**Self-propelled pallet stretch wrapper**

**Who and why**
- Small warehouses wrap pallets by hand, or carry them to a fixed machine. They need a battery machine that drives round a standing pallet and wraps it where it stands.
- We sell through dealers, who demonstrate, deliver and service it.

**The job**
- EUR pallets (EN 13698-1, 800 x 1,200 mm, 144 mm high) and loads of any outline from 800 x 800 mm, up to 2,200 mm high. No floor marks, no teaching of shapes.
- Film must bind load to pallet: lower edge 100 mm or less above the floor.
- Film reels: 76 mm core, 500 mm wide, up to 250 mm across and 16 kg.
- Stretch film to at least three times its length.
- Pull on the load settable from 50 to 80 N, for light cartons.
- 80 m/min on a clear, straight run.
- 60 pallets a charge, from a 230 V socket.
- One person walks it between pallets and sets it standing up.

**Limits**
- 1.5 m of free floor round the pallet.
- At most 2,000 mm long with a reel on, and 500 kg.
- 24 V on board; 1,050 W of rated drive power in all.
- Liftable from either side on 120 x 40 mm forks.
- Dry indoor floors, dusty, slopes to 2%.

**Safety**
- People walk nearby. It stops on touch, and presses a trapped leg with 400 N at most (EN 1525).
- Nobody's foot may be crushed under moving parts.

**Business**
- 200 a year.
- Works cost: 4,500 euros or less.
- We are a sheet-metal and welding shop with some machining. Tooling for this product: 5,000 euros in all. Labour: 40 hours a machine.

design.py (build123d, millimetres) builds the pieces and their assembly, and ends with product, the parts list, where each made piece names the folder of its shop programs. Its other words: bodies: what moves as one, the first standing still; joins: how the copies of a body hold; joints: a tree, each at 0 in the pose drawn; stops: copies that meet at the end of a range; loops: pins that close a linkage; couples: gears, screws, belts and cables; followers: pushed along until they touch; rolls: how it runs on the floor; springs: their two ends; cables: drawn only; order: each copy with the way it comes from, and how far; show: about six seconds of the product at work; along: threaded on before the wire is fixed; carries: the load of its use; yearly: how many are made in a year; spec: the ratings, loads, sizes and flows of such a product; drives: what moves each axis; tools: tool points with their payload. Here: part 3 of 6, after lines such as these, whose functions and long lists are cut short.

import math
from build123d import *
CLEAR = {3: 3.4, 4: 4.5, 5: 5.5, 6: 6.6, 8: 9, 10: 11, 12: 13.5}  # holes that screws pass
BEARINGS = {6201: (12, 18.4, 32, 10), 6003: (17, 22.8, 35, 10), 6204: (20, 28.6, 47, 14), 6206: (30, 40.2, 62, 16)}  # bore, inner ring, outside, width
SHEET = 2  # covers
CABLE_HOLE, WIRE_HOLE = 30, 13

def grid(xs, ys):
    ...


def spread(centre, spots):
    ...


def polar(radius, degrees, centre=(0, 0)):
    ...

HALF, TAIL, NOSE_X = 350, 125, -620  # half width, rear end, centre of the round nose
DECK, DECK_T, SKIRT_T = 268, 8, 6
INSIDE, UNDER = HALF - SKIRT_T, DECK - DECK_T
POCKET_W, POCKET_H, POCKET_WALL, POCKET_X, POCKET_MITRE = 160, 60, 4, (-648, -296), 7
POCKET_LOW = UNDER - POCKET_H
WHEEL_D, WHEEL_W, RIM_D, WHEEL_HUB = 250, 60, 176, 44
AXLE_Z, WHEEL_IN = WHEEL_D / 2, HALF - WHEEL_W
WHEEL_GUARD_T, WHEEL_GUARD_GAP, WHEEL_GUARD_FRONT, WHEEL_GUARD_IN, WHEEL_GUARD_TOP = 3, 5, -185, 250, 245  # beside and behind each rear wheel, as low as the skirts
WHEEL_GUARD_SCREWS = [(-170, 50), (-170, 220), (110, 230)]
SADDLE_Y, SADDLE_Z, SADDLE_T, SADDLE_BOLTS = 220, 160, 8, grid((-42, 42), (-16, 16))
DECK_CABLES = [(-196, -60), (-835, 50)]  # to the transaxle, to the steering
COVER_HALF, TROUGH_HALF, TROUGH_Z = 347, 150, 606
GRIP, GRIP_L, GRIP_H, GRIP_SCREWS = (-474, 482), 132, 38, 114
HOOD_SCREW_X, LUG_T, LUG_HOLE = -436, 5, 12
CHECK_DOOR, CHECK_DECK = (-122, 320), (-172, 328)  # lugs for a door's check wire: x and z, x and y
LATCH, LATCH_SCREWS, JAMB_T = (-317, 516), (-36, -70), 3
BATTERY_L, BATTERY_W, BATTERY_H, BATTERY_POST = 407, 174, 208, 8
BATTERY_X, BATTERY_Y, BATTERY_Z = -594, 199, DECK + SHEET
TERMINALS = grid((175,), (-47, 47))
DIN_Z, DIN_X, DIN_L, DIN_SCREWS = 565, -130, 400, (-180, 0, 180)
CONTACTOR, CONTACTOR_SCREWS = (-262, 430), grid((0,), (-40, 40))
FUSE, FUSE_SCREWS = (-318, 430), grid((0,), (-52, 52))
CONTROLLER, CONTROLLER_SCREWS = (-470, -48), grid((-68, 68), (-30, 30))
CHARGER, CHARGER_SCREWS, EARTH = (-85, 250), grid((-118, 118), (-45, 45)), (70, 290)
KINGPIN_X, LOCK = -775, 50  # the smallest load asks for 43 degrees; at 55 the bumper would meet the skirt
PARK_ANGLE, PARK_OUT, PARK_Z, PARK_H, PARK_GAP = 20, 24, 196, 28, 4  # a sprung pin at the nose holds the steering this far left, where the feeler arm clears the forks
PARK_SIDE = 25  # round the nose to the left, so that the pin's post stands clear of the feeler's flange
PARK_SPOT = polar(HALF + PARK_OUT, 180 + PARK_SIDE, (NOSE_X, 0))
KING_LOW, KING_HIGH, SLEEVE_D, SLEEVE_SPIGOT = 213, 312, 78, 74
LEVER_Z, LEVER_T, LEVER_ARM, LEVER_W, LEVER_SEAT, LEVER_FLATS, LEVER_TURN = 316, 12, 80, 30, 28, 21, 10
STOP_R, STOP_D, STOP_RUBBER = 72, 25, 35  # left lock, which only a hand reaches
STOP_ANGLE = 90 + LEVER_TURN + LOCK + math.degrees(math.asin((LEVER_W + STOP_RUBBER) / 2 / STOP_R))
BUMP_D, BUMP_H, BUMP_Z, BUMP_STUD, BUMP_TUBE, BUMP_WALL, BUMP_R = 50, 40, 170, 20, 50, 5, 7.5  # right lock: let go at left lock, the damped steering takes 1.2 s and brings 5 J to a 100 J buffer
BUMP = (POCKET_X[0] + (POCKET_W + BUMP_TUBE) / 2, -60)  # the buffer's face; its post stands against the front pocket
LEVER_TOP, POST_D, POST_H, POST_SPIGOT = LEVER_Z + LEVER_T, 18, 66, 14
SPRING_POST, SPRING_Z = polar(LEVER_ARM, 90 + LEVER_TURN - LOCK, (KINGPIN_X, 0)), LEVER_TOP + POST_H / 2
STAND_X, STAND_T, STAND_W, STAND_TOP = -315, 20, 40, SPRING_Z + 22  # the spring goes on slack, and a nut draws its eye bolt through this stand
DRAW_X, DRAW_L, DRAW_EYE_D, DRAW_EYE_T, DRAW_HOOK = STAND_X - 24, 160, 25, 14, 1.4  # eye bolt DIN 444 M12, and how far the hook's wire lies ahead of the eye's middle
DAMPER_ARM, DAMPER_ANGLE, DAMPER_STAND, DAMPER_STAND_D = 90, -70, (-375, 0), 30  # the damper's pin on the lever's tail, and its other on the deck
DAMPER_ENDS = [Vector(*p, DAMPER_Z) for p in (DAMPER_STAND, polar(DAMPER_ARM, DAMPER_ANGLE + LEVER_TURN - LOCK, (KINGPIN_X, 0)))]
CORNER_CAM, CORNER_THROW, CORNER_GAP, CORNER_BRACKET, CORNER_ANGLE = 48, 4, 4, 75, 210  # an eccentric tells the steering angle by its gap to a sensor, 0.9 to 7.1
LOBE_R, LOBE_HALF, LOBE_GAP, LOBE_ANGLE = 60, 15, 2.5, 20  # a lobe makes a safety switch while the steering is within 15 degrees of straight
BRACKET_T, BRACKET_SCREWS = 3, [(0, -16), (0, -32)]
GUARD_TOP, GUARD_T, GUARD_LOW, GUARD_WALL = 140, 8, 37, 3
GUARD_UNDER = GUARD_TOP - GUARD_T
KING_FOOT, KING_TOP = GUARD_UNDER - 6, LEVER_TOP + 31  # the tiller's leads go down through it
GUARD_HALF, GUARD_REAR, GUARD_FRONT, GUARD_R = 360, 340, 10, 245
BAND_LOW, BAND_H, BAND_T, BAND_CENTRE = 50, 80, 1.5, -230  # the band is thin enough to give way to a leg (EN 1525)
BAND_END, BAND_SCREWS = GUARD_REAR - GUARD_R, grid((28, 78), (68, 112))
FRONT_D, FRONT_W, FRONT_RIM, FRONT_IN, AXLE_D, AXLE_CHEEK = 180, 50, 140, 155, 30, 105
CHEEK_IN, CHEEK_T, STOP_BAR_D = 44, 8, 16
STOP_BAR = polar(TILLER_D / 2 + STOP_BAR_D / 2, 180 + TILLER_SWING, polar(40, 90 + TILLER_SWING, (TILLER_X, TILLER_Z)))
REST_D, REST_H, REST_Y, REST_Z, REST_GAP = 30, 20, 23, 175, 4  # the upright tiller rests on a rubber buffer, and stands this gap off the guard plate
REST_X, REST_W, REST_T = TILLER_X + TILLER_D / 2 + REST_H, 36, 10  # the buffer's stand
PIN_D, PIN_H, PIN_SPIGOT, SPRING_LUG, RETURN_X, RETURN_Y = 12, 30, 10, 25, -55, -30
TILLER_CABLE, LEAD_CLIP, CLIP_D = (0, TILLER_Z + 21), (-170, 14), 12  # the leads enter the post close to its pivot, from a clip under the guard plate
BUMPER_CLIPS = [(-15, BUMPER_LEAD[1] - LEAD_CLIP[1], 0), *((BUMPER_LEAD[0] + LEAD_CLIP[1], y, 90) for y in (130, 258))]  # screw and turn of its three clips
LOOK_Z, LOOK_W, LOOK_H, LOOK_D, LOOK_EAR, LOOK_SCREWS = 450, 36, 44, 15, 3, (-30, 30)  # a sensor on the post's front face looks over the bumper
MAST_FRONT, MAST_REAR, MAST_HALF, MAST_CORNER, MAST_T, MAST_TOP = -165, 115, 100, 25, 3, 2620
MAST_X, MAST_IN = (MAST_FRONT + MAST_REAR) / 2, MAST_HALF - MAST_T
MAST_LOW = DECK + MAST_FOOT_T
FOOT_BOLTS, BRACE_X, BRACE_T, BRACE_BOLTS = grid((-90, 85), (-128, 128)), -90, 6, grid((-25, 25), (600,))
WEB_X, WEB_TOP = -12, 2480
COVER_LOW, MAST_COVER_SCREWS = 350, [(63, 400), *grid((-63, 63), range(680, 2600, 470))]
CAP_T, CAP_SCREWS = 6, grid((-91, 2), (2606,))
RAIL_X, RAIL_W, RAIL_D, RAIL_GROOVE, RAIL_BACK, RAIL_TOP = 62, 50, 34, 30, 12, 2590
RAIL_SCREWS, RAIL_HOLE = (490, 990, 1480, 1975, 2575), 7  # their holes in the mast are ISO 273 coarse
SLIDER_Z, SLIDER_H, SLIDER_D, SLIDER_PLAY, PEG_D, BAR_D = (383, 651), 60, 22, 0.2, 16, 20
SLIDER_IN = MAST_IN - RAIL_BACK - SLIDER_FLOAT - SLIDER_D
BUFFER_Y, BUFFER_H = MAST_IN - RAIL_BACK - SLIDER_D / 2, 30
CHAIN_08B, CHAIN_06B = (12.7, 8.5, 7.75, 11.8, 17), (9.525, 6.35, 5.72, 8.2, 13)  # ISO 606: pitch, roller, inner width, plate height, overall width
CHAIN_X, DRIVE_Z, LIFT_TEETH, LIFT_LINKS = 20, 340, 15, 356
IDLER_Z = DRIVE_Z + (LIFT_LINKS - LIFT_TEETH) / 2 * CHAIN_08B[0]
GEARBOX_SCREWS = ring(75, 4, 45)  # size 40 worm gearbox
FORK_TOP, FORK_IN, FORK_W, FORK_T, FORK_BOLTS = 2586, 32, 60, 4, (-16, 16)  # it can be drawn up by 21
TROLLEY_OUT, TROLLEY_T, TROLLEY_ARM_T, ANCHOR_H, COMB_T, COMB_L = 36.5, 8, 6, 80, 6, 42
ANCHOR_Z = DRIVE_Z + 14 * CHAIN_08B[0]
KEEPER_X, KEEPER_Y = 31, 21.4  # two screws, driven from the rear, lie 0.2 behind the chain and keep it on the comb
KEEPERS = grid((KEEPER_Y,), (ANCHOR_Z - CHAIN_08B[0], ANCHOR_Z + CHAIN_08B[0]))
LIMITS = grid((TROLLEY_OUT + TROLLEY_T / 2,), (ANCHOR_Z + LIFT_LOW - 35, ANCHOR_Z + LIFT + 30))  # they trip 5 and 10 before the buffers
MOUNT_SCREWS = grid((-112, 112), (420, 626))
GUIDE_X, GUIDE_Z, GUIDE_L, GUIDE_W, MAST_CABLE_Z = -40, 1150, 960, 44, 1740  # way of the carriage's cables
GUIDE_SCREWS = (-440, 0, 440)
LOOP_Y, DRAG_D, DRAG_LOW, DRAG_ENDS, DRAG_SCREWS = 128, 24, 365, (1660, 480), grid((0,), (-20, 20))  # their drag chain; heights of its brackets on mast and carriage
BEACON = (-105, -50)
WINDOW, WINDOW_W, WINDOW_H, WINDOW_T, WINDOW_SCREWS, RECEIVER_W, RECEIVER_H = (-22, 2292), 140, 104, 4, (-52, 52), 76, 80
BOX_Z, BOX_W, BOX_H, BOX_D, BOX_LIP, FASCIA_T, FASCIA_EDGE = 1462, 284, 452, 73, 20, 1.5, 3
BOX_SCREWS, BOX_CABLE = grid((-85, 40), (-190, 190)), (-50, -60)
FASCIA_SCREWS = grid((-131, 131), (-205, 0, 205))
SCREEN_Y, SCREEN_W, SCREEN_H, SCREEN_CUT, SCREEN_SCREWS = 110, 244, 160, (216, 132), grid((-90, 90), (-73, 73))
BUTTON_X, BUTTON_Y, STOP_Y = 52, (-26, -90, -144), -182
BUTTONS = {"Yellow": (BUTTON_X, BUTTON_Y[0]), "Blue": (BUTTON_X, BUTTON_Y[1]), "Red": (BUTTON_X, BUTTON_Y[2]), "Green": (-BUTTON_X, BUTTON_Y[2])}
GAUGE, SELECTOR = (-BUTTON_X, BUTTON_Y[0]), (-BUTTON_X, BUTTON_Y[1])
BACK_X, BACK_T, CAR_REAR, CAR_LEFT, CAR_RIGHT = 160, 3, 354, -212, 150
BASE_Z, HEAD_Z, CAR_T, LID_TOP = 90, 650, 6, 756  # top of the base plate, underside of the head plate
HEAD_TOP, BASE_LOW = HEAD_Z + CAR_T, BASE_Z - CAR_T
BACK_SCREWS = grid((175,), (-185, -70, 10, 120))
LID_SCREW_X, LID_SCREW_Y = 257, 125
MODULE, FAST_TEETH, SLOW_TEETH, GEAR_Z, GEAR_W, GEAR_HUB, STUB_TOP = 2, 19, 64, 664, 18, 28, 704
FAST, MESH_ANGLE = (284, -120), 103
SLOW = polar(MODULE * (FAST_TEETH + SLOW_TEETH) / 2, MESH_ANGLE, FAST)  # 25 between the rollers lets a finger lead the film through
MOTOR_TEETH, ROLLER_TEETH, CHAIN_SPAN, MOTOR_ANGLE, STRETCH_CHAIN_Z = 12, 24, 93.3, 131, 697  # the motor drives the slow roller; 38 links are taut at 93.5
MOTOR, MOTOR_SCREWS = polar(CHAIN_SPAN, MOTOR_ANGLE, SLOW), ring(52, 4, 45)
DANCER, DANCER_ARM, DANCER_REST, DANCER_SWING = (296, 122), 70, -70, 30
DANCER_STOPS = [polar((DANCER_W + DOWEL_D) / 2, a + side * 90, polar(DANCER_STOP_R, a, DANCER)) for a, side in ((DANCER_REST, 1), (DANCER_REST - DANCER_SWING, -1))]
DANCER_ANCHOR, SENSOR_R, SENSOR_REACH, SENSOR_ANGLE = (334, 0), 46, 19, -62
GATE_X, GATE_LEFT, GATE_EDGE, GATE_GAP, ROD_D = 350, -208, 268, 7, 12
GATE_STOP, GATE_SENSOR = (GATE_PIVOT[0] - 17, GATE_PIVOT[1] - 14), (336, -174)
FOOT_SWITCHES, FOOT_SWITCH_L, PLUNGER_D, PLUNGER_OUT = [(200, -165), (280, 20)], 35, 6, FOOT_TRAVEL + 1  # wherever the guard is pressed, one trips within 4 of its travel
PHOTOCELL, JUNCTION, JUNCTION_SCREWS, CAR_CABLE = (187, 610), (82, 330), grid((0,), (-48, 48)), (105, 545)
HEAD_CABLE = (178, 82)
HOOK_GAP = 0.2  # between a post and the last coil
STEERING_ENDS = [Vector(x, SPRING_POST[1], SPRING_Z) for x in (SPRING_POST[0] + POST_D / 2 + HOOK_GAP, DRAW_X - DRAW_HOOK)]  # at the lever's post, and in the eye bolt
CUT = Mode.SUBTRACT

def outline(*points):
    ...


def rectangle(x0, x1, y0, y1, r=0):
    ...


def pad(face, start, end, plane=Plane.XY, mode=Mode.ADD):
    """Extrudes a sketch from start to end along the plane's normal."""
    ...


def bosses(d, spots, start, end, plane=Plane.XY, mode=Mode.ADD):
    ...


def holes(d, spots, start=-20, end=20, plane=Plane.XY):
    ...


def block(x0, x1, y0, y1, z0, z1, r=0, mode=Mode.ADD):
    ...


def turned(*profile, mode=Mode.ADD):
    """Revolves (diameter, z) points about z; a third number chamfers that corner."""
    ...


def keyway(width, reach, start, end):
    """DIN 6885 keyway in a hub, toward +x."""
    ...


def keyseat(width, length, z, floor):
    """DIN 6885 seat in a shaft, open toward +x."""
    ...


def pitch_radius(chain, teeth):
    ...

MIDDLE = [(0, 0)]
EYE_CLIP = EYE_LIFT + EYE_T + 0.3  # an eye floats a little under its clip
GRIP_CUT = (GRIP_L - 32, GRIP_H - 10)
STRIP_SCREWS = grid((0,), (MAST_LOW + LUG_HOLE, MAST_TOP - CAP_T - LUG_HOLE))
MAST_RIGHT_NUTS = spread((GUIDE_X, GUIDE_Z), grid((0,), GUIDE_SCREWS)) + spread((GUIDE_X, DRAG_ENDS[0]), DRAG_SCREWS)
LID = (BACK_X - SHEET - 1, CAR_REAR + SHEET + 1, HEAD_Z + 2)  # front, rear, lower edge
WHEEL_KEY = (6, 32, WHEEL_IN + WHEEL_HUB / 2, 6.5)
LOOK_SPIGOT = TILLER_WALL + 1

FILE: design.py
def make_look_sensor():  # its lead leaves by a spigot, straight into the post
    ear = LOOK_SCREWS[1] + 8
    with BuildPart() as sensor:
        block(-10, 10, -ear, ear, 0, LOOK_EAR, 6)
        block(-LOOK_W / 2, LOOK_W / 2, -LOOK_H / 2, LOOK_H / 2, 0, LOOK_D, 5)
        block(-7, 7, -16, 16, LOOK_D - 1, LOOK_D, 7, CUT)  # the transducer
        bosses(WIRE_HOLE - 0.4, MIDDLE, -LOOK_SPIGOT, 0)
        holes(CLEAR[4], grid((0,), LOOK_SCREWS))
    return sensor.part


def make_battery():
    x, y = BATTERY_L / 2, BATTERY_W / 2
    with BuildPart() as battery:
        block(2 - x, x - 2, 2 - y, y - 2, 0, BATTERY_H - 24, 8)
        block(-x, x, -y, y, BATTERY_H - 24, BATTERY_H, 8)
        block(-140, 10, -30, 30, BATTERY_H, BATTERY_H + 2, 6)  # valve cover
        bosses(20, TERMINALS, BATTERY_H, BATTERY_H + BATTERY_POST)
        holes(8, TERMINALS, BATTERY_H - 6, BATTERY_H + BATTERY_POST)
    return battery.part


def make_cable_lug():
    with BuildPart() as lug:
        block(-9, 20, -8, 8, 0, 2, 5)
        bosses(11, [(0, 5.5)], 14, 32, Plane.YZ)
        holes(8.4, MIDDLE)
    return lug.part


def make_earth_lug():
    with BuildPart() as lug:
        block(-5, 12, -5, 5, 0, 1, 4)
        bosses(5, [(0, 2.5)], 9, 18, Plane.YZ)
        holes(5.3, MIDDLE)
    return lug.part


def make_finned_unit(length, width, high, fins, screws, d):
    """A driver or charger along x: foot plate, case and cooling fins."""
    case = max(x for x, _ in screws) - 8
    with BuildPart() as unit:
        block(-length / 2, length / 2, -width / 2, width / 2, 0, 4, 4)
        block(-case, case, -width / 2, width / 2, 4, high - 10)
        for k in range(fins):
            y = -width / 2 + k * (width - 2) / (fins - 1)
            block(-case, case, y, y + 2, high - 10, high)
        holes(CLEAR[d], screws)
    return unit.part


def make_charger():
    with BuildPart() as charger:
        add(make_finned_unit(252, 112, 80, 12, CHARGER_SCREWS, 5))
        block(-80, -50, 56, 59, 26, 48)  # IEC 60320 C14 inlet, facing the door
        block(-77, -53, 42, 59, 29, 45, mode=CUT)
    return charger.part


def make_contactor():
    with BuildPart() as contactor:
        block(-25, 25, -48, 48, 0, 4, 8)
        block(-25, 25, -30, 30, 4, 62, 6)
        bosses(8, grid((0,), (-16, 16)), 62, 76)
        holes(CLEAR[5], CONTACTOR_SCREWS)
    return contactor.part


def make_fuse():
    with BuildPart() as fuse:
        block(-14, 14, -60, 60, 0, 4, 5)
        block(-14, 14, -44, 44, 4, 36, 3)
        holes(CLEAR[5], FUSE_SCREWS)
    return fuse.part


def make_din_rail():  # EN 60715 top hat, 35 x 7.5
    with BuildPart() as rail:
        pad(outline((-13.5, 0), (13.5, 0), (13.5, 6.5), (17.5, 6.5), (17.5, 7.5), (12.5, 7.5), (12.5, 1), (-12.5, 1), (-12.5, 7.5), (-17.5, 7.5), (-17.5, 6.5), (-13.5, 6.5)), -DIN_L / 2, DIN_L / 2, Plane.YZ)
        holes(CLEAR[4], grid(DIN_SCREWS, (0,)))
    return rail.part


def make_din_module(width, high, deep, poles):  # clips on EN 60715 rail
    with BuildPart() as module:
        pad(outline((-high / 2, 3), (high / 2, 3), (high / 2, deep - 22), (high / 2 - 14, deep - 22), (high / 2 - 14, deep, 2), (14 - high / 2, deep, 2), (14 - high / 2, deep - 22), (-high / 2, deep - 22)), -width / 2, width / 2, Plane.YZ)
        block(-width, width, -16.9, 16.9, 0, 7.5, mode=CUT)
        block(-width, width, -17.5, 17.5, 6.5, 7.5, mode=CUT)
        holes(4, grid([(k + 0.5) * width / poles - width / 2 for k in range(poles)], (7 - high / 2, high / 2 - 7)), deep - 26, deep)  # terminal screws
    return module.part


def make_proximity_switch(d, length):  # its face is at z = 0
    with BuildPart() as switch:
        turned((0, 0), (d, 0, 0.5), (d, length - 6), (d - 3, length - 6), (d - 3, length), (0, length))
    return switch.part


def make_foot_switch():  # its face is at z = 0
    with BuildPart() as switch:
        turned((PLUNGER_D + 0.1, 0), (12, 0, 0.5), (12, FOOT_SWITCH_L, 0.5), (0, FOOT_SWITCH_L), (0, 2 * PLUNGER_OUT), (PLUNGER_D + 0.1, 2 * PLUNGER_OUT))
    return switch.part


def make_foot_plunger():
    with BuildPart() as plunger:
        turned((0, -PLUNGER_OUT), (PLUNGER_D, -PLUNGER_OUT, 2), (PLUNGER_D, PLUNGER_OUT), (0, PLUNGER_OUT))
    return plunger.part


LIFT_HUB = 28
LIFT_SHAFT_END, LIFT_KEY = CHAIN_X + 10 - WEB_X, (6, 25, CHAIN_X + 10 - LIFT_HUB / 2 - WEB_X, 5.5)
LIFT_MOTOR = (-39, -40)  # from the gearbox's face and output axis


def make_lift_gearbox():  # x is its output axis, its face at x = 0
    with BuildPart() as gearbox:
        block(-78, 0, -72, 50, -50, 50, 6)
        bosses(60, MIDDLE, 0, 2.5, Plane.YZ)
        bosses(76, [LIFT_MOTOR], 50, 205)
        bosses(72, [LIFT_MOTOR], 205, 255)  # brake
        bosses(50, [LIFT_MOTOR], 255, 275)  # encoder
        holes(24.1, MIDDLE, -60, 3, Plane.YZ)
        holes(6, GEARBOX_SCREWS, -12, 0, Plane.YZ)
    return gearbox.part


def make_output_shaft(d, collar, inside, shoulder, end, key):
    with BuildPart() as shaft:
        turned((0, 0.1 - inside), (collar, 0.1 - inside), (collar, shoulder), (d - 0.03, shoulder), (d - 0.03, end - 0.5, 0.5), (0, end - 0.5))
        holes(6, MIDDLE, end - 14.5, end)
        keyseat(*key)
    return shaft.part


MOTOR_SHAFT, MOTOR_COLLAR, MOTOR_HUB = 15, 17, 20
MOTOR_KEY = (5, 14, STUB_TOP - MOTOR_HUB / 2 - HEAD_Z, 4.5)


def make_stretch_motor():
    with BuildPart() as motor:
        turned((0, -188), (68, -188, 3), (68, -165), (76, -165), (76, -62), (72, -62), (72, -56), (76, -56), (76, 0, 1), (32, 0), (32, 3), (MOTOR_COLLAR + 0.1, 3), (MOTOR_COLLAR + 0.1, -40), (0, -40))
        holes(5, MOTOR_SCREWS, -12, 0)
    return motor.part


def make_sprocket(chain, teeth, bore, hub, start, end, key=None):
    """The teeth lie about z = 0, a gap on +x."""
    radius, width = pitch_radius(chain, teeth), chain[2] * 0.93
    with BuildPart() as sprocket:
        with BuildSketch():
            Circle(radius + chain[1] * 0.18)
            with PolarLocations(radius + 0.5, teeth):
                Circle(chain[1] / 2 + 0.55, mode=CUT)
        extrude(amount=width / 2, both=True)
        bosses(hub, MIDDLE, start, end)
        holes(bore, MIDDLE, start, end)
        if key:
            keyway(*key, start, end)
    return sprocket.part


def chain_rollers(chain, teeth, span):
    """Roller centres of a chain round two sprockets: the first at the origin, the second span along +x."""
    pitch, (r0, r1) = chain[0], (pitch_radius(chain, z) for z in teeth)
    lean = math.degrees(math.asin((r1 - r0) / span))
    straight, spots = span * math.cos(math.radians(lean)), []
    wraps = ((180 + 2 * lean) / 360 * teeth[1], (180 - 2 * lean) / 360 * teeth[0])
    links = round(2 * straight / pitch + sum(wraps))
    run_links = (links - sum(wraps)) / 2
    for k in range(links):
        if k <= run_links:
            spots.append(polar(straight * k / run_links, -lean, polar(r0, -90 - lean)))
        elif (s := k - run_links) <= wraps[0]:
            spots.append(polar(r1, -90 - lean + s * 360 / teeth[1], (span, 0)))
        elif (s := s - wraps[0]) <= run_links:
            spots.append(polar(straight * s / run_links, 180 + lean, polar(r1, 90 + lean, (span, 0))))
        else:
            spots.append(polar(r0, 90 + lean + (s - run_links) * 360 / teeth[0]))
    return spots


def gap_angle(chain, teeth, span, end):
    """Where a roller sits on the sprocket at that end, 0 or 1."""
    x, y = min(chain_rollers(chain, teeth, span), key=lambda p: p[0] * (1 - 2 * end))
    return math.degrees(math.atan2(y, x - end * span))


def make_chain(chain, teeth, span):
    _, roller, inner, plate, overall = chain
    r0, r1 = (pitch_radius(chain, z) for z in teeth)
    lean = math.degrees(math.asin((r1 - r0) / span))

    def loop(grow):
        first, second = [polar(r0 + grow, a) for a in (90 + lean, 180, 270 - lean)], [polar(r1 + grow, a, (span, 0)) for a in (-90 - lean, 0, 90 + lean)]
        return Wire([Edge.make_three_point_arc(*first), Edge.make_line(first[-1], second[0]), Edge.make_three_point_arc(*second), Edge.make_line(second[-1], first[0])])

    with BuildPart() as links:
        band = Face(loop(plate / 2), [loop(-plate / 2)])
        pad(band, inner / 2, overall / 2)
        pad(band, -overall / 2, -inner / 2)
        with Locations(*chain_rollers(chain, teeth, span)):
            Cylinder(roller / 2, inner)
    return links.part


def make_beacon_base():
    with BuildPart() as base:
        turned((10, -16), (20, -16, 1), (20, 0), (48, 0), (50, 22), (62, 30), (62, 42), (59, 42), (59, 45), (62, 45), (62, 82), (10, 82))
    return base.part


def make_beacon_lens():
    with BuildPart() as lens:
        turned((0, 82), (62, 82), (62, 136), (0, 136))
    return lens.part


def make_beacon_top():
    with BuildPart() as top:
        turned((0, 136), (62, 136), (62, 190, 5), (0, 190))
        with BuildSketch(Plane.XY.offset(178)):  # sound slots
            with PolarLocations(30, 12):
                Rectangle(8, 4)
        extrude(amount=12, mode=CUT)
    return top.part


def make_receiver():
    with BuildPart() as receiver:
        block(-RECEIVER_W / 2, RECEIVER_W / 2, -RECEIVER_H / 2, RECEIVER_H / 2, -28, 0, 3)
        turned((24, -1), (30, -1), (30, 0), (24, 0), mode=CUT)  # round its aerial
    return receiver.part


def make_junction_box():
    with BuildPart() as box:
        block(-18, 18, -56, 56, 0, 3, 6)
        block(-28, 28, -40, 40, 0, 26, 5)
        holes(CLEAR[4], JUNCTION_SCREWS)
    return box.part


SCREEN_GLASS = (168, 88)


def make_screen_case():
    x, y = (v / 2 for v in SCREEN_GLASS)
    with BuildPart() as case:
        block(-SCREEN_W / 2, SCREEN_W / 2, -SCREEN_H / 2, SCREEN_H / 2, 0, 8, 4)
        chamfer(case.faces().sort_by(Axis.Z)[-1].edges(), 2)
        block(-x - 20, x + 20, -y - 20, y + 20, 7, 8, 3, CUT)
        block(-x, x, -y, y, 5, 8, mode=CUT)
        block(0.5 - SCREEN_CUT[0] / 2, SCREEN_CUT[0] / 2 - 0.5, 0.5 - SCREEN_CUT[1] / 2, SCREEN_CUT[1] / 2 - 0.5, -32, 0, 3)
        holes(3, SCREEN_SCREWS, 0, 6)
    return case.part


def make_screen_glass():
    x, y = (v / 2 for v in SCREEN_GLASS)
    with BuildPart() as glass:
        block(-x, x, -y, y, 5, 6.5)
    return glass.part


def make_button_body():
    with BuildPart() as body:
        turned((0, -42), (20, -42), (20, -16), (22, -16), (22, 0), (33, 0), (33, 6), (31, 9), (28, 9), (28, 4), (0, 4))
    return body.part


def make_button_cap():
    with BuildPart() as cap:
        turned((0, 4), (28, 4), (28, 11, 1), (0, 11))
    return cap.part


def make_selector_knob():
    with BuildPart() as knob:
        turned((0, 4), (28, 4), (28, 12, 1), (0, 12))
        block(-4, 4, -13, 13, 12, 26, 3)
    return knob.part


STOP_NECK = 18


def make_mushroom():
    with BuildPart() as mushroom:
        turned((0, 4), (28, 4), (28, 9), (STOP_NECK, 9), (STOP_NECK, 22), (44, 22), (44, 30), (36, 34), (20, 36), (0, 36.5))
    return mushroom.part


def make_gauge():
    with BuildPart() as gauge:
        turned((0, -40), (50, -40), (50, -16), (52, -16), (52, 0), (60, 0), (60, 4), (56, 7), (50, 7), (48, 4), (0, 4))
        block(-16, 16, 2, 10, 3, 4, mode=CUT)  # charge bar
        block(-10, 10, -13, -5, 3, 4, mode=CUT)  # hour counter
    return gauge.part


KEY_DROP, KEY_WIRE = 72, 1.5


def make_key_ring():
    r = (STOP_NECK + KEY_WIRE) / 2
    with BuildPart() as loop:
        with BuildSketch(Plane.XZ):
            with Locations((r, 0)):
                Circle(KEY_WIRE / 2)
        sweep(path=Wire([Edge.make_three_point_arc((r, 0), (0, r), (-r, 0)), Edge.make_line((-r, 0), (-r, -KEY_DROP)),
                         Edge.make_three_point_arc((-r, -KEY_DROP), (0, -KEY_DROP - r), (r, -KEY_DROP)), Edge.make_line((r, -KEY_DROP), (r, 0))]))
    return loop.part


def make_key_tag():
    """A fob that hangs by its eye, which lies along x at the origin."""
    with BuildPart() as tag:
        block(-21, 21, -62, -10, -4, 4, 8)
        block(-2, 2, -12, 7, -4.5, 4.5)
        holes(5, [(-1.5, 0)], -3, 3, Plane.YZ)
    return tag.part


def make_grip():
    with BuildPart() as grip:
        block(-GRIP_L / 2, GRIP_L / 2, -GRIP_H / 2, GRIP_H / 2, 0, 1.5, GRIP_H / 2)
        x, y = GRIP_CUT[0] / 2 - 0.3, GRIP_CUT[1] / 2 - 0.3
        block(-x, x, -y, y, -14, 0, y)
        block(1 - x, x - 1, 1 - y, y - 1, -13, 2, y - 1, CUT)
        holes(CLEAR[4], grid((-GRIP_SCREWS / 2, GRIP_SCREWS / 2), (0,)))
    return grip.part


LATCH_DEPTH, LOCK_DEPTH, CAM_PLATE = SHEET + JAMB_T, SHEET + ROD_D, 3  # from the door's face to the cam


def make_latch_body():
    with BuildPart() as body:
        block(-19, 19, -112, 18, 0, 8, 3)
        bosses(20, MIDDLE, 0.3 - LATCH_DEPTH, 0)
        holes(12.1, MIDDLE)
        holes(4, grid((0,), LATCH_SCREWS), 0, 7)
    return body.part


def latch_spindle(depth, top):
    bosses(12, MIDDLE, -depth, top)
    block(-4, 4, -4, 4, 0.2 - depth - CAM_PLATE, -depth)
    holes(5, MIDDLE, -depth - CAM_PLATE, 8 - depth)


def make_latch_handle():
    with BuildPart() as handle:
        block(-14, 14, -72, 13, 8.1, 15, 4)
        latch_spindle(LATCH_DEPTH, 9)
    return handle.part


def make_latch_lock():
    with BuildPart() as lock:
        block(-13, 13, -108, -78, 8, 14, 6)
        bosses(16, [(0, -94)], 14, 15.5)
        block(-1, 1, -99, -89, 12, 16, mode=CUT)
    return lock.part


def make_latch_cam():
    with BuildPart() as cam:
        block(-45, 10, -10, 10, -CAM_PLATE, 0, 8)
        chamfer(cam.faces().sort_by(Axis.Z)[-1].edges(), 1.5)  # lead-in
        block(-4.05, 4.05, -4.05, 4.05, -CAM_PLATE, 0, mode=CUT)
    return cam.part


def make_lock_barrel():
    with BuildPart() as barrel:
        turned((12.1, 0.3 - LOCK_DEPTH), (22, 0.3 - LOCK_DEPTH), (22, 0), (29, 0), (29, 5, 1.5), (12.1, 5))
    return barrel.part


def make_lock_knob():
    with BuildPart() as knob:
        turned((0, 5.1), (20, 5.1), (20, 14), (12, 18), (0, 18))
        pad(rectangle(-14, 14, 15, 36, 8), -3, 3, Plane.YZ)
        latch_spindle(LOCK_DEPTH, 6)
    return knob.part


def make_tiller_button():
    with BuildPart() as button:
        turned((0, -22), (10, -22), (10, -12), (12, -12), (12, 0), (18, 0), (18, 3, 1), (11, 3), (11, 5, 0.5), (0, 5))
    return button.part


# ---------------------------------------------------------------- assembly
UP, DOWN, AFT, FORE, RIGHT, LEFT = (0, 0, 1), (0, 0, -1), (1, 0, 0), (-1, 0, 0), (0, 1, 0), (0, -1, 0)
PLACES, BODIES, JOINS, GROUPS = {}, {"frame": []}, [], []
SIDES = {-1: "left", 1: "right"}


def facing(x, y, z, way, x_dir=None):
    """A place whose z points that way."""
    return Location(Plane((x, y, z), x_dir=x_dir, z_dir=way))


def upright(y):
    """For a plate drawn in x and z: it reaches from y toward the left."""
    return facing(0, y, 0, LEFT, AFT)


def beside(side, inside, t):
    return upright(-inside if side < 0 else inside + t)


def across(x):
    """For a plate drawn in y and z: it reaches aft from x."""
    return facing(x, 0, 0, AFT, RIGHT)


def at(spots, z=0, frame=Pos(), flip=False):
    return [frame * Pos(x, y, z) * Rot(180 * flip, 0, 0) for x, y in spots]


def join(how, copies, *others):
    JOINS.extend([a, b, how] for a in ([copies] if isinstance(copies, str) else copies) for b in others)


def heading(place, way=UP):
    return [round(v, 4) for v in (place * Pos(*way)).position - place.position]


class Bench:
    """Lists copies in the order in which they go on. Each bench but the first builds a group aside."""

    def __init__(self, name, body="frame", frame=Pos()):
        self.name, self.body, self.frame, self.steps = name, body, frame, []

    def copy(self, piece, place, body=None):
        PLACES.setdefault(piece, []).append(self.frame * place)
        BODIES.setdefault(body or self.body, []).append(name := f"{piece}-{len(PLACES[piece])}")
        return name

    def step(self, copies, way, travel, **words):
        if "path" in words:
            words["path"] = [heading(self.frame, move) for move in words["path"]]
        self.steps.append({"put": copies, **(words or {"from": way, "travel": travel})})

    def put(self, piece, *places, way=None, travel=120, body=None, **words):
        """Copies of one piece; each comes along its own z, unless way says otherwise."""
        names, ways = [self.copy(piece, place, body) for place in places], [heading(self.frame, way) if way else heading(self.frame * place) for place in places]
        for one in dict.fromkeys(map(tuple, ways)):
            self.step([n for n, w in zip(names, ways) if tuple(w) == one], one, travel, **words)
        return names if len(names) > 1 else names[0]

    def unit(self, *parts, way=None, travel=120, **words):
        """The parts of one bought unit, as (piece, place, body), in one step."""
        names = [self.copy(*part) for part in parts]
        self.step(names, heading(self.frame, way) if way else heading(self.frame * parts[0][1]), travel, **words)
        return names

    def fit(self, group, way, travel, **words):
        GROUPS.append({"group": group.name, "steps": group.steps})
        self.step(["@" + group.name], heading(self.frame, way), travel, **words)

    def bearing(self, size, place, inner_body, outer_body, way=None, travel=120):
        return self.unit((f"Inner ring {size}", place, inner_body), (f"Outer ring {size}", place, outer_body), way=way, travel=travel)

    def shaft_end(self, d, place, body=None):
        """A heavy washer and a locked screw in the end of a shaft."""
        self.put(f"End washer M{d}", place, body=body, travel=30)
        self.put(f"Locking screw M{d}x{2 * d}", place * Pos(0, 0, 3), body=body, travel=30)

    def bush(self, wall, *places, piece="Cable bush", **words):
        for place in places:
            join("press", self.put(piece, place, travel=25, **words), wall)  # it snaps in with barbs

    def clinch(self, d, wall, *places):
        join("press", self.put(f"Clinch nut M{d}", *places, travel=12), wall)

    def switch(self, piece, d, wall, t, reach, **last_nut):
        """A threaded sensor in a wall that lies from z = 0 to t of that place; its face is reach under the wall."""
        self.put(piece, wall * Pos(0, 0, -reach), travel=reach + t + 10)
        self.switch_nuts(d, wall, t, reach, **last_nut)

    def switch_nuts(self, d, wall, t, reach, **last_nut):
        self.put(f"Sensor nut M{d}", wall * Pos(0, 0, t), travel=60)
        self.put(f"Sensor nut M{d}", wall * Rot(180, 0, 0), travel=reach + 1, **last_nut)


floor = Bench("floor")

# Chassis: MIG welded in a jig, then coated
deck = floor.put("Deck", Pos(0, 0, UNDER))
for piece, x in zip(("Front pocket", "Rear pocket"), POCKET_X):
    join("weld", floor.put(piece, Pos(x, 0, POCKET_LOW + POCKET_H / 2) * Rot(90, 0, 0), way=DOWN), deck)
join("weld", floor.put("Saddle", *at(grid((0,), (-SADDLE_Y, SADDLE_Y)), SADDLE_Z), way=DOWN), deck)
for side in SIDES:
    skirt = floor.put("Skirt", beside(side, INSIDE, SKIRT_T), way=(0, side, 0))
    join("weld", skirt, deck)
    join("weld", floor.put("Guard boss", *(facing(x, side * HALF, z, (0, side, 0)) for x, z in WHEEL_GUARD_SCREWS)), skirt)
join("weld", floor.put("Nose band", Pos(NOSE_X, 0, POCKET_LOW), way=FORE, travel=300), deck)
join("weld", floor.put("Pin lug", Pos(*PARK_SPOT, PARK_Z) * Rot(0, 0, PARK_SIDE), way=FORE), "Nose band-1")
join("weld", floor.put("Rear plate", across(TAIL - SKIRT_T)), deck)
sleeve = floor.put("Kingpin sleeve", Pos(KINGPIN_X, 0, KING_LOW))
stop_post = floor.put("Stop post", Pos(*polar(STOP_R, STOP_ANGLE, (KINGPIN_X, 0)), DECK))
join("weld", floor.put("Buffer post", Pos(BUMP[0], BUMP[1] - BUMP_H - BUMP_TUBE / 2), way=DOWN), deck, "Front pocket-1")
damper_stand = floor.put("Damper stand", Pos(*DAMPER_STAND, LEVER_TOP))
join("weld", [sleeve, stop_post, damper_stand, floor.put("Spring stand", Pos(STAND_X, SPRING_POST[1]))], deck)

for side in SIDES:
    join("weld", floor.put("Cover lug", Pos(HOOD_SCREW_X, 0, DECK) * beside(side, COVER_HALF - SHEET - LUG_T, LUG_T), way=UP), deck)
join("weld", floor.put("Cover lug", *(Pos(0, side * CHECK_DECK[1], DECK) * across(CHECK_DECK[0]) for side in SIDES), way=UP), deck)
join("weld", floor.put("Battery tray", *at(grid((BATTERY_X,), (-BATTERY_Y, BATTERY_Y)), DECK)), deck)
floor.bush(deck, *at(DECK_CABLES, DECK))

# Transaxle and rear wheels
axles = {side: facing(0, 0, AXLE_Z, (0, side, 0), AFT) for side in SIDES}
floor.unit(("Transaxle", Pos(0, 0, AXLE_Z), None), *(("Half shaft", axles[side], f"{name} wheel") for side, name in SIDES.items()), way=DOWN, travel=220)
floor.put("Locking screw M8x20", *at([(x, side * SADDLE_Y + y) for side in SIDES for x, y in SADDLE_BOLTS], SADDLE_Z - 12, flip=True))
for side, name in SIDES.items():
    body, hub = f"{name} wheel", axles[side] * Pos(0, 0, WHEEL_IN)
    floor.put("Key 6x32", axles[side] * Pos(WHEEL_KEY[3], 0, WHEEL_KEY[2]), way=AFT, travel=30, body=body)
    floor.unit(("Rear wheel centre", hub, body), ("Rear tyre", hub, body))
    floor.shaft_end(8, hub * Pos(0, 0, WHEEL_HUB), body)
    floor.put(f"Wheel guard {name}", Pos(), way=(0, side, 0))
    floor.put("Button screw M6x16", *(facing(x, side * (HALF + WHEEL_GUARD_GAP + WHEEL_GUARD_T), z, (0, side, 0)) for x, z in WHEEL_GUARD_SCREWS))
floor.put("Steering pin", Pos(*PARK_SPOT, PARK_Z + PARK_H))


def idle_wheel(bench, centre, tyre, hub, body, tyre_z=0):
    """A wheel on two 6204 bearings slides on its journal, where the end screw clamps the inner rings."""
    wheel = Bench(body, body, bench.frame)
    seat = wheel.unit((centre, hub, None), (tyre, hub * Pos(0, 0, tyre_z), None))[0]
    rings = [wheel.bearing(6204, hub * Pos(0, 0, BEARINGS[6204][3]) * Rot(180, 0, 0), bench.body, body)]
    wheel.put("Wheel spacer", hub * Pos(0, 0, BEARINGS[6204][3]), body=bench.body)
    rings.append(wheel.bearing(6204, hub * Pos(0, 0, FRONT_W - BEARINGS[6204][3]), bench.body, body))
    bench.fit(wheel, DOWN, 0, path=[heading(hub, (0, 0, FRONT_W + 2)), (0, 0, -120)])
    join("press", [outer for _, outer in rings], seat)
    bench.shaft_end(8, hub * Pos(0, 0, FRONT_W))


# Steering frame, drawn at full right lock, where its spring leaves it
STEERING = Pos(KINGPIN_X, 0, 0) * Rot(0, 0, -LOCK)
steering = Bench("steering frame", "steering", STEERING)
guard = steering.put("Guard plate", Pos(0, 0, GUARD_UNDER))
kingpin = steering.put("Kingpin", Rot(0, 0, LEVER_TURN))
striker = steering.put("Striker", STEERING.inverse() * Pos(BUMP[0], BUMP[1] + BUMP_TUBE / 2))
axle_cheeks = steering.put("Axle cheek", *(beside(side, AXLE_CHEEK, CHEEK_T) for side in SIDES), way=DOWN)
front_axle = steering.put("Front axle", facing(0, 0, FRONT_D / 2, RIGHT), travel=420)
tiller_cheeks = steering.put("Tiller cheek", *(beside(side, CHEEK_IN, CHEEK_T) for side in SIDES), way=DOWN)
join("weld", steering.put("Stop bar", facing(STOP_BAR[0], -CHEEK_IN - CHEEK_T, STOP_BAR[1], RIGHT)), *tiller_cheeks)
return_lug = steering.put("Spring lug", Pos(RETURN_X, 0, GUARD_TOP) * upright(RETURN_Y), way=UP)
join("weld", steering.put("Spring pin", facing(RETURN_X, RETURN_Y, GUARD_TOP + SPRING_LUG, RIGHT), travel=30), return_lug)
buffer_stand = steering.put("Buffer stand", Pos(0, REST_Y) * across(REST_X), way=UP)
guard_wall = steering.put("Guard wall", Pos(), way=AFT, travel=360)
join("weld", [kingpin, striker, *axle_cheeks, *tiller_cheeks, return_lug, buffer_stand, guard_wall], guard)
join("weld", front_axle, *axle_cheeks)
join("weld", steering.put("Pin post", (Pos(KINGPIN_X, 0, 0) * Rot(0, 0, PARK_ANGLE)).inverse() * Pos(*PARK_SPOT, GUARD_TOP)), guard)
join("weld", steering.put("Guard rim", Pos(0, 0, GUARD_LOW - 6), way=DOWN), guard_wall)
steering.bush(kingpin, *at(MIDDLE, KING_FOOT, flip=True), piece="Wire bush", path=[(0, 0, -9), (-60, 0, 0), (0, 0, -100)])
steering.put("Tiller buffer", facing(REST_X, REST_Y, REST_Z, FORE), travel=40)
lead_clip = Pos(*LEAD_CLIP, GUARD_UNDER) * Rot(180, 0, 0)
steering.put("Lead clip", lead_clip)
bumper_clips = [Pos(x, y, GUARD_TOP) * Rot(0, 0, turn) for x, y, turn in BUMPER_CLIPS]
steering.put("Bumper lead clip", *bumper_clips)
steering.put("Button screw M5x8", *(clip * Pos(0, 0, 2) for clip in (lead_clip, *bumper_clips)))
for side, name in SIDES.items():
    steering.clinch(6, guard_wall, *(facing(x, side * (GUARD_HALF - GUARD_WALL), z, (0, -side, 0)) for x, z in BAND_SCREWS))
    idle_wheel(steering, "Front wheel centre", "Front tyre", facing(0, side * FRONT_IN, FRONT_D / 2, (0, side, 0)), f"{name} front wheel")
bump = facing(BUMP[0], BUMP[1] - BUMP_H, BUMP_Z, RIGHT)
floor.put("Steering buffer", bump, travel=40)
floor.put("Lock nut M10", bump * Pos(0, 0, -BUMP_WALL) * Rot(180, 0, 0), path=[(0, -BUMP_STUD, 0), (0, 0, -60)])
steered = Bench("", "steering", STEERING)
steered.steps = floor.steps
above_lower = Pos(0, 0, KING_LOW + BEARINGS[6206][3])
join("press", steered.bearing(6206, above_lower * Rot(180, 0, 0), "steering", "frame")[1], sleeve)
steered.put("Kingpin spacer", above_lower)
join("press", steered.bearing(6206, Pos(0, 0, KING_HIGH - BEARINGS[6206][3]), "steering", "frame")[1], sleeve)
floor.fit(steering, DOWN, 360)  # the kingpin slides through the inner rings, and its nut clamps them
join("glue", floor.put("Stop rubber", PLACES["Stop post"][0] * Pos(0, 0, LEVER_Z - 4 - DECK)), stop_post)
for piece, angle, face in (("Steering sensor", CORNER_ANGLE, CORNER_CAM + CORNER_GAP), ("Straight switch", LOBE_ANGLE, LOBE_R + LOBE_GAP)):
    corner = Pos(KINGPIN_X, 0, DECK) * Rot(0, 0, angle + 90) * Pos(0, -CORNER_BRACKET)
    floor.put("Corner bracket", corner)
    floor.put("Button screw M5x10", *at(BRACKET_SCREWS, BRACKET_T, corner))
    floor.switch(piece, 18, corner * facing(0, 0, LEVER_Z + LEVER_T / 2 - DECK, LEFT), BRACKET_T, CORNER_BRACKET - face)
steered.put("Kingpin collar", Pos(0, 0, KING_HIGH))
lever = Bench("steering lever", "steering", STEERING * Rot(0, 0, LEVER_TURN))
lever_plate = lever.put("Steering lever", Pos(0, 0, LEVER_Z))
damper_pin = lever.put("Damper pin", Pos(*polar(DAMPER_ARM, DAMPER_ANGLE), LEVER_TOP))
join("weld", lever_plate, damper_pin, lever.put("Spring post", Pos(0, LEVER_ARM, LEVER_TOP)))
steered.fit(lever, UP, 120)
steered.put("Washer M20", Pos(0, 0, LEVER_TOP))
steered.put("Lock nut M20", Pos(0, 0, LEVER_TOP + 3))
steered.bush(kingpin, Pos(0, 0, KING_TOP), piece="Wire bush")

# Traction controller; over it the damper, and then the spring is drawn up
floor.put("Traction controller", Pos(*CONTROLLER, DECK))
floor.put("Cap screw M5x10", *at(CONTROLLER_SCREWS, DECK + 4, Pos(*CONTROLLER)))
DAMPER_WAY = (DAMPER_ENDS[1] - DAMPER_ENDS[0]).normalized()
eyes = [facing(*end, DAMPER_WAY * side, DAMPER_WAY.cross(Vector(UP))) for end, side in zip(DAMPER_ENDS, (1, -1))]
floor.unit(("Damper body", eyes[0], "damper"), ("Damper rod", eyes[1], "damper rod"), way=UP)
for end, pin, body in zip(DAMPER_ENDS, (damper_stand, damper_pin), ("frame", "steering")):
    join("snap", floor.put("Clip 6", Pos(end.X, end.Y, LEVER_TOP + EYE_CLIP), way=FORE, travel=20, body=body), pin)
draw_bolt = Bench("eye bolt")
draw_bolt.put("Eye bolt", facing(DRAW_X, SPRING_POST[1], SPRING_Z, FORE, RIGHT))
draw_bolt.put("Nut M12", facing(STAND_X, SPRING_POST[1], SPRING_Z, FORE), way=AFT, travel=DRAW_L)  # the draw ends when it meets the stand
floor.fit(draw_bolt, FORE, DRAW_L)
floor.put("Steering spring", facing(*STEERING_ENDS[0], AFT, RIGHT), way=UP)
draw_nut = facing(STAND_X + STAND_T, SPRING_POST[1], SPRING_Z, AFT)
floor.put("Washer M12", draw_nut, travel=125)
floor.put("Lock nut M12", draw_nut * Pos(0, 0, 2.5), travel=125)  # it takes the bolt's end while the spring is slack, and draws it up by 105


def hooked(ends, d):
    """Place of a tension spring between two posts of diameter d."""
    way = (ends[1] - ends[0]).normalized()
    return Location(Plane(ends[0] + way * (d / 2 + HOOK_GAP), z_dir=way))


# Bumper
bumper = Bench("bumper", "steering", STEERING)
band = bumper.put("Bumper band", Pos())
join("glue", bumper.put("Contact strip", Pos(), way=FORE, travel=700), band)
steered.fit(bumper, FORE, 420)
for side in SIDES:
    steered.put("Holding plate", beside(side, GUARD_HALF + BAND_T, GUARD_WALL), way=(0, side, 0), travel=15)
    steered.put("Cap screw M6x12", *(facing(x, side * (GUARD_HALF + BAND_T + GUARD_WALL), z, (0, side, 0)) for x, z in BAND_SCREWS), travel=15)

# Mast: two folded halves, stitch welded to a web and a foot
mast = Bench("mast")
mast_foot = mast.put("Mast foot", Pos(0, 0, DECK))
halves = {side: Bench(f"{name} mast half") for side, name in SIDES.items()}
mast_left, mast_right = (halves[side].put(f"Mast {name}", Pos()) for side, name in SIDES.items())
for side, half in zip(SIDES, (mast_left, mast_right)):
    halves[side].clinch(5, half, *at([(y, z) for y, z in MAST_COVER_SCREWS if y * side > 0], MAST_T, across(MAST_FRONT)))
halves[-1].clinch(6, mast_left, *(facing(MAST_X + x, -MAST_IN, BOX_Z + z, RIGHT) for x, z in BOX_SCREWS))
halves[-1].clinch(5, mast_left, *(facing(WINDOW[0] + x, -MAST_IN, WINDOW[1], RIGHT) for x in WINDOW_SCREWS))
halves[1].clinch(5, mast_right, *(facing(x, MAST_IN, z, LEFT) for x, z in MAST_RIGHT_NUTS))
strip_lug = across(MAST_REAR - SHEET - LUG_T)
join("weld", mast.put("Cover lug", Pos(0, 0, MAST_LOW) * strip_lug, way=UP), mast_foot)
mast.fit(halves[-1], UP, 120)
mast_web = mast.put("Mast web", across(WEB_X), way=RIGHT, travel=220)
mast.fit(halves[1], RIGHT, 120)
join("weld", [mast_left, mast_right], mast_foot, mast_web)
for side in SIDES:
    brace = Pos(BRACE_X, 0, 0) * Rot(0, 0, 90 - 90 * side)
    mast.put("Mast brace", brace, way=(0, side, 0))
    mast.put("Hex bolt M12x25", *(brace * facing(x, MAST_HALF + BRACE_T, z, RIGHT) for x, z in BRACE_BOLTS))
    mast.put("Lock nut M12", *(brace * facing(x, MAST_IN, z, LEFT) for x, z in BRACE_BOLTS), path=[(0, -side * 70, 0), (-160, 0, 0)])
LIFT_CHAIN = (CHAIN_08B, (LIFT_TEETH, LIFT_TEETH), IDLER_Z - DRIVE_Z)
chain_plane = facing(CHAIN_X, 0, DRIVE_Z, AFT, UP)
drive = chain_plane * Rot(0, 0, gap_angle(*LIFT_CHAIN, 0))
lift_shaft = drive * Pos(0, 0, WEB_X - CHAIN_X)
mast.unit(("Lift gear motor", Pos(WEB_X, 0, DRIVE_Z), None), ("Lift shaft", lift_shaft, "lift sprocket"), way=FORE, travel=220)
mast.put("Cap screw M6x12", *at([(y, DRIVE_Z + z) for y, z in GEARBOX_SCREWS], MAST_T, across(WEB_X)), travel=160)
mast.put("Key 6x25", lift_shaft * Pos(LIFT_KEY[3], 0, LIFT_KEY[2]), body="lift sprocket", path=[heading(drive, (8, 0, 0)), (160, 0, 0)])
mast.put("Lift sprocket", drive, body="lift sprocket", travel=160)
mast.shaft_end(6, drive * Pos(0, 0, 10), "lift sprocket")
for y, z in LIMITS:
    mast.switch("Proximity switch", 12, facing(WEB_X + MAST_T, y, z, FORE), MAST_T, 7, path=[(20, 0, 0), (0, -y, 0), (160, 0, 0)])
for y in (-BUFFER_Y, BUFFER_Y):
    mast.put("Buffer", Pos(RAIL_X, y, MAST_LOW), path=[(0, 0, 8), (0, -y, 0), (120, 0, 0)])
for side in SIDES:
    mast.put("Rail", Pos(RAIL_X, side * MAST_IN, 0) * Rot(0, 0, 90 + 90 * side), travel=2400)
    mast.put("Cap screw M6x12", *(facing(RAIL_X, side * MAST_HALF, z, (0, side, 0)) for z in RAIL_SCREWS))

trolley = Bench("trolley", "carriage")
mount = trolley.put("Trolley mount", across(BACK_X - TROLLEY_T))
arms = trolley.put("Trolley arm", *(beside(side, TROLLEY_OUT - TROLLEY_ARM_T, TROLLEY_ARM_T) for side in SIDES), way=FORE)
bars = trolley.put("Trolley bar", *(facing(RAIL_X, 0, z, RIGHT) for z in SLIDER_Z), travel=200)
join("weld", arms, mount, *bars)
anchor = trolley.put("Chain anchor", facing(CHAIN_X, TROLLEY_OUT, ANCHOR_Z, RIGHT, AFT))
join("weld", anchor, arms[1], trolley.put("Chain comb", Pos(0, 0, ANCHOR_Z) * across(CHAIN_X - COMB_T / 2), way=RIGHT), trolley.put("Keeper lug", across(KEEPER_X), way=UP, travel=100))
for bar, z in zip(bars, SLIDER_Z):
    for side in SIDES:
        trolley.put("Slider shim", facing(RAIL_X, side * (SLIDER_IN - 1), z, (0, side, 0)))
        join("press", trolley.put("Slider", facing(RAIL_X, side * SLIDER_IN, z, (0, side, 0), AFT)), bar)  # the rails shut them in
mast.fit(trolley, UP, 2400)

cap = Bench("mast cap")
cap_plate = cap.put("Mast cap", Pos(0, 0, MAST_TOP))
join("weld", cap.put("Cap cheek", *(beside(side, MAST_IN - CAP_T, CAP_T) for side in SIDES), way=DOWN), cap_plate)
join("weld", cap.put("Cover lug", Pos(0, 0, MAST_TOP - CAP_T) * strip_lug * Rot(0, 0, 180), way=DOWN), cap_plate)
cap.put("Buffer", *at(grid((RAIL_X,), (-BUFFER_Y, BUFFER_Y)), MAST_TOP - CAP_T, flip=True))
adjusters = grid((CHAIN_X,), FORK_BOLTS)  # two bolts stand fast in the fork; their nuts on the cap set the chain's slack
fork = Bench("idler fork")
fork.put("Idler fork", Pos(CHAIN_X, 0, FORK_TOP))
fork.put("Hex bolt M8x55", *at(adjusters, FORK_TOP - FORK_T, flip=True))
fork.put("Nut M8", *at(adjusters, FORK_TOP))
cap.fit(fork, DOWN, 60)
cap.put("Lock nut M8", *at(adjusters, MAST_TOP))
idler = chain_plane * Pos(IDLER_Z - DRIVE_Z, 0, 0) * Rot(0, 0, gap_angle(*LIFT_CHAIN, 1))
top_wheel = Bench("top sprocket", "top sprocket")
top_sprocket = top_wheel.put("Top sprocket", idler)
for place in (idler, idler * Rot(180, 0, 0)):
    join("press", top_wheel.bearing(6201, place, "frame", "top sprocket")[1], top_sprocket)
cap.fit(top_wheel, DOWN, 120)
cap.put("Sprocket spacer", idler * Pos(0, 0, BEARINGS[6201][3]), idler * Pos(0, 0, -FORK_IN / 2), way=DOWN)
cap.put("Sprocket pin", idler * Pos(0, 0, FORK_IN / 2 + FORK_T))
cap.put("Lock nut M10", idler * Pos(0, 0, -FORK_IN / 2 - FORK_T) * Rot(180, 0, 0))
beacon = Pos(*BEACON, MAST_TOP)
cap.unit(*((piece, beacon, None) for piece in ("Beacon base", "Beacon lens", "Beacon sounder")))
cap.put("Beacon nut", beacon * Pos(0, 0, -CAP_T) * Rot(180, 0, 0))
mast.fit(cap, UP, 160)
for side in SIDES:
    mast.put("Cap screw M6x10", *(facing(x, side * MAST_HALF, z, (0, side, 0)) for x, z in CAP_SCREWS))
mast.put("Lift chain", chain_plane, in_place="wound")  # led round open, and closed by its connecting link
mast.put("Locking screw M6x30", *at(KEEPERS, TROLLEY_T, across(KEEPER_X)), body="carriage", travel=170)
mast.put("Slot strip", Pos(MAST_REAR, 0), path=[(25, 0, 0), (0, 0, 400), (100, 0, 0)])
mast.put("Button screw M5x8", *at(STRIP_SCREWS, 0, across(MAST_REAR)))
window = facing(WINDOW[0], -MAST_HALF, WINDOW[1], LEFT, AFT)
radio = Bench("radio")
pane = radio.put("Receiver window", window)
join("glue", radio.put("Radio receiver", window, way=RIGHT), pane)  # foam tape
mast.fit(radio, LEFT, 80)
mast.put("Button screw M5x10", *at(grid(WINDOW_SCREWS, (0,)), WINDOW_T, window))
mast.put("Cable guide", Pos(GUIDE_X, MAST_HALF, GUIDE_Z), way=RIGHT)
mast.put("Button screw M5x8", *(facing(GUIDE_X, MAST_HALF + SHEET, GUIDE_Z + z, RIGHT) for z in GUIDE_SCREWS))
mast.bush(mast_right, facing(GUIDE_X, MAST_HALF, MAST_CABLE_Z, RIGHT))
DRAG_BRACKETS = facing(GUIDE_X, MAST_HALF, DRAG_ENDS[0], RIGHT, AFT), facing(BACK_X, LOOP_Y, DRAG_ENDS[1], FORE, RIGHT)
mast.put("Drag chain bracket", DRAG_BRACKETS[0])
mast.put("Button screw M5x10", *at(DRAG_SCREWS, 4, DRAG_BRACKETS[0]))
mast.put("Mast cover", across(MAST_FRONT - SHEET), way=FORE)
mast.put("Button screw M5x8", *at(MAST_COVER_SCREWS, 0, across(MAST_FRONT - SHEET), flip=True))
floor.fit(mast, UP, 300)
for x, y in FOOT_BOLTS:
    floor.put("Hex bolt M12x40", Pos(x, y, MAST_LOW + BRACE_T * (x == BRACE_X)))
for spots in (FOOT_BOLTS[:2], FOOT_BOLTS[2:]):
    floor.put("Lock nut M12", *at(spots, UNDER, flip=True), path=[(0, 0, -26), (80 - spots[0][0], 0, 0), (0, 0, -200)])

# Control box
BOX = facing(MAST_X, -MAST_HALF, BOX_Z, LEFT, AFT)
PANEL = BOX * Pos(0, 0, BOX_D + FASCIA_T)
box = Bench("control box", frame=BOX)
box_body = box.put("Box body", Pos())
box.clinch(4, box_body, *at(FASCIA_SCREWS, BOX_D - SHEET, flip=True))
for end in (-1, 1):
    join("weld", box.put("Box end", upright(BOX_H / 2 if end > 0 else SHEET - BOX_H / 2), way=(0, end, 0)), box_body)
floor.fit(box, LEFT, 120)
floor.put("Button screw M6x10", *at(BOX_SCREWS, SHEET, BOX))
floor.bush(box_body, BOX * Pos(*BOX_CABLE, SHEET))
panel = Bench("panel", frame=PANEL)
panel.put("Fascia", Pos(0, 0, -FASCIA_T))
join("glue", *panel.unit(("Screen case", Pos(0, SCREEN_Y), None), ("Screen glass", Pos(0, SCREEN_Y), None)))
panel.put("Cap screw M3x6", *at(SCREEN_SCREWS, -FASCIA_T, Pos(0, SCREEN_Y), flip=True))
for colour, spot in BUTTONS.items():
    panel.unit(("Button body", Pos(*spot), None), (f"{colour} cap", Pos(*spot), None))
panel.unit(("Selector body", Pos(*SELECTOR), None), ("Selector knob", Pos(*SELECTOR), None))
panel.unit(("Stop body", Pos(0, STOP_Y), None), ("Stop mushroom", Pos(0, STOP_Y), None))
panel.put("Panel nut", *at([*BUTTONS.values(), SELECTOR, (0, STOP_Y)], -FASCIA_T, flip=True))
panel.put("Battery gauge", Pos(*GAUGE))
panel.put("Gauge nut", *at([GAUGE], -FASCIA_T, flip=True))
floor.fit(panel, LEFT, 120)
floor.put("Button screw M4x6", *at(FASCIA_SCREWS, 0, PANEL))

# Film carriage: built downward from its head plate
car = Bench("film carriage", "carriage")
back = car.put("Carriage back", Pos())
head = car.put("Head plate", Pos(0, 0, HEAD_Z))
join("weld", [back, *car.put("Cover lug", *(Pos(LID_SCREW_X, 0, HEAD_TOP) * upright(y) for y in (CAR_LEFT - 1 + LUG_T, CAR_RIGHT + 1)), way=UP)], head)
join("weld", car.put("Cover lug", Pos(0, LID_SCREW_Y, HEAD_TOP) * across(LID[0] + SHEET), way=UP), head)
join("weld", car.put("Dancer pin", Pos(*DANCER_ANCHOR, HEAD_TOP)), head)
car.clinch(6, back, *at(MOUNT_SCREWS, BACK_T, across(BACK_X)), *at(BACK_SCREWS, BASE_Z + BACK_T))
car.clinch(4, back, *at(spread(JUNCTION, JUNCTION_SCREWS), 0, across(BACK_X), flip=True))
car.clinch(5, back, *at(DRAG_SCREWS, -BACK_T, DRAG_BRACKETS[1], flip=True))
car.put("Drag chain bracket", DRAG_BRACKETS[1])
car.put("Button screw M5x10", *at(DRAG_SCREWS, 4, DRAG_BRACKETS[1]))
car.bush(back, *at([CAR_CABLE], 0, across(BACK_X), flip=True))
car.bush(head, Pos(*HEAD_CABLE, HEAD_TOP), piece="Wire bush")
car.switch("Photocell", 18, facing(PHOTOCELL[0], CAR_RIGHT, PHOTOCELL[1], LEFT), BACK_T, 10)
car.switch("Gate switch", 12, Pos(*GATE_SENSOR, HEAD_Z), CAR_T, GATE_GAP)
join("press", car.put("Dowel 8x16", *at([*DANCER_STOPS, GATE_STOP], HEAD_TOP, flip=True)), head)
join("press", car.put("Plain bush", Pos(*DANCER, HEAD_Z) * Rot(180, 0, 0)), head)
STRETCH_CHAIN = (CHAIN_06B, (MOTOR_TEETH, ROLLER_TEETH), CHAIN_SPAN)
motor_turn, slow_turn = (Rot(0, 0, MOTOR_ANGLE - 180 + gap_angle(*STRETCH_CHAIN, end)) for end in (0, 1))
motor_shaft = Pos(*MOTOR, HEAD_Z) * motor_turn
car.unit(("Stretch gear motor", Pos(*MOTOR, HEAD_Z), None), ("Stretch shaft", motor_shaft, "stretch motor"), way=DOWN)
car.put("Washer M5", *at(MOTOR_SCREWS, HEAD_TOP, Pos(*MOTOR)))
car.put("Hex bolt M5x16", *at(MOTOR_SCREWS, HEAD_TOP + 1, Pos(*MOTOR)))  # an open spanner reaches them under the slow gear
junction = across(BACK_X + BACK_T) * Pos(*JUNCTION)
car.put("Junction box", junction)
car.put("Button screw M4x8", *at(JUNCTION_SCREWS, 3, junction))
fast_turn = Rot(0, 0, MESH_ANGLE + 180 / FAST_TEETH + (MESH_ANGLE + 360 - MOTOR_ANGLE - gap_angle(*STRETCH_CHAIN, 1)) * SLOW_TEETH / FAST_TEETH)  # teeth in mesh
ROLLERS = {"fast roller": Pos(*FAST) * fast_turn, "slow roller": Pos(*SLOW) * slow_turn}
base = Bench("carriage base", "carriage")
base_plate = base.put("Base plate", Pos(0, 0, BASE_LOW))
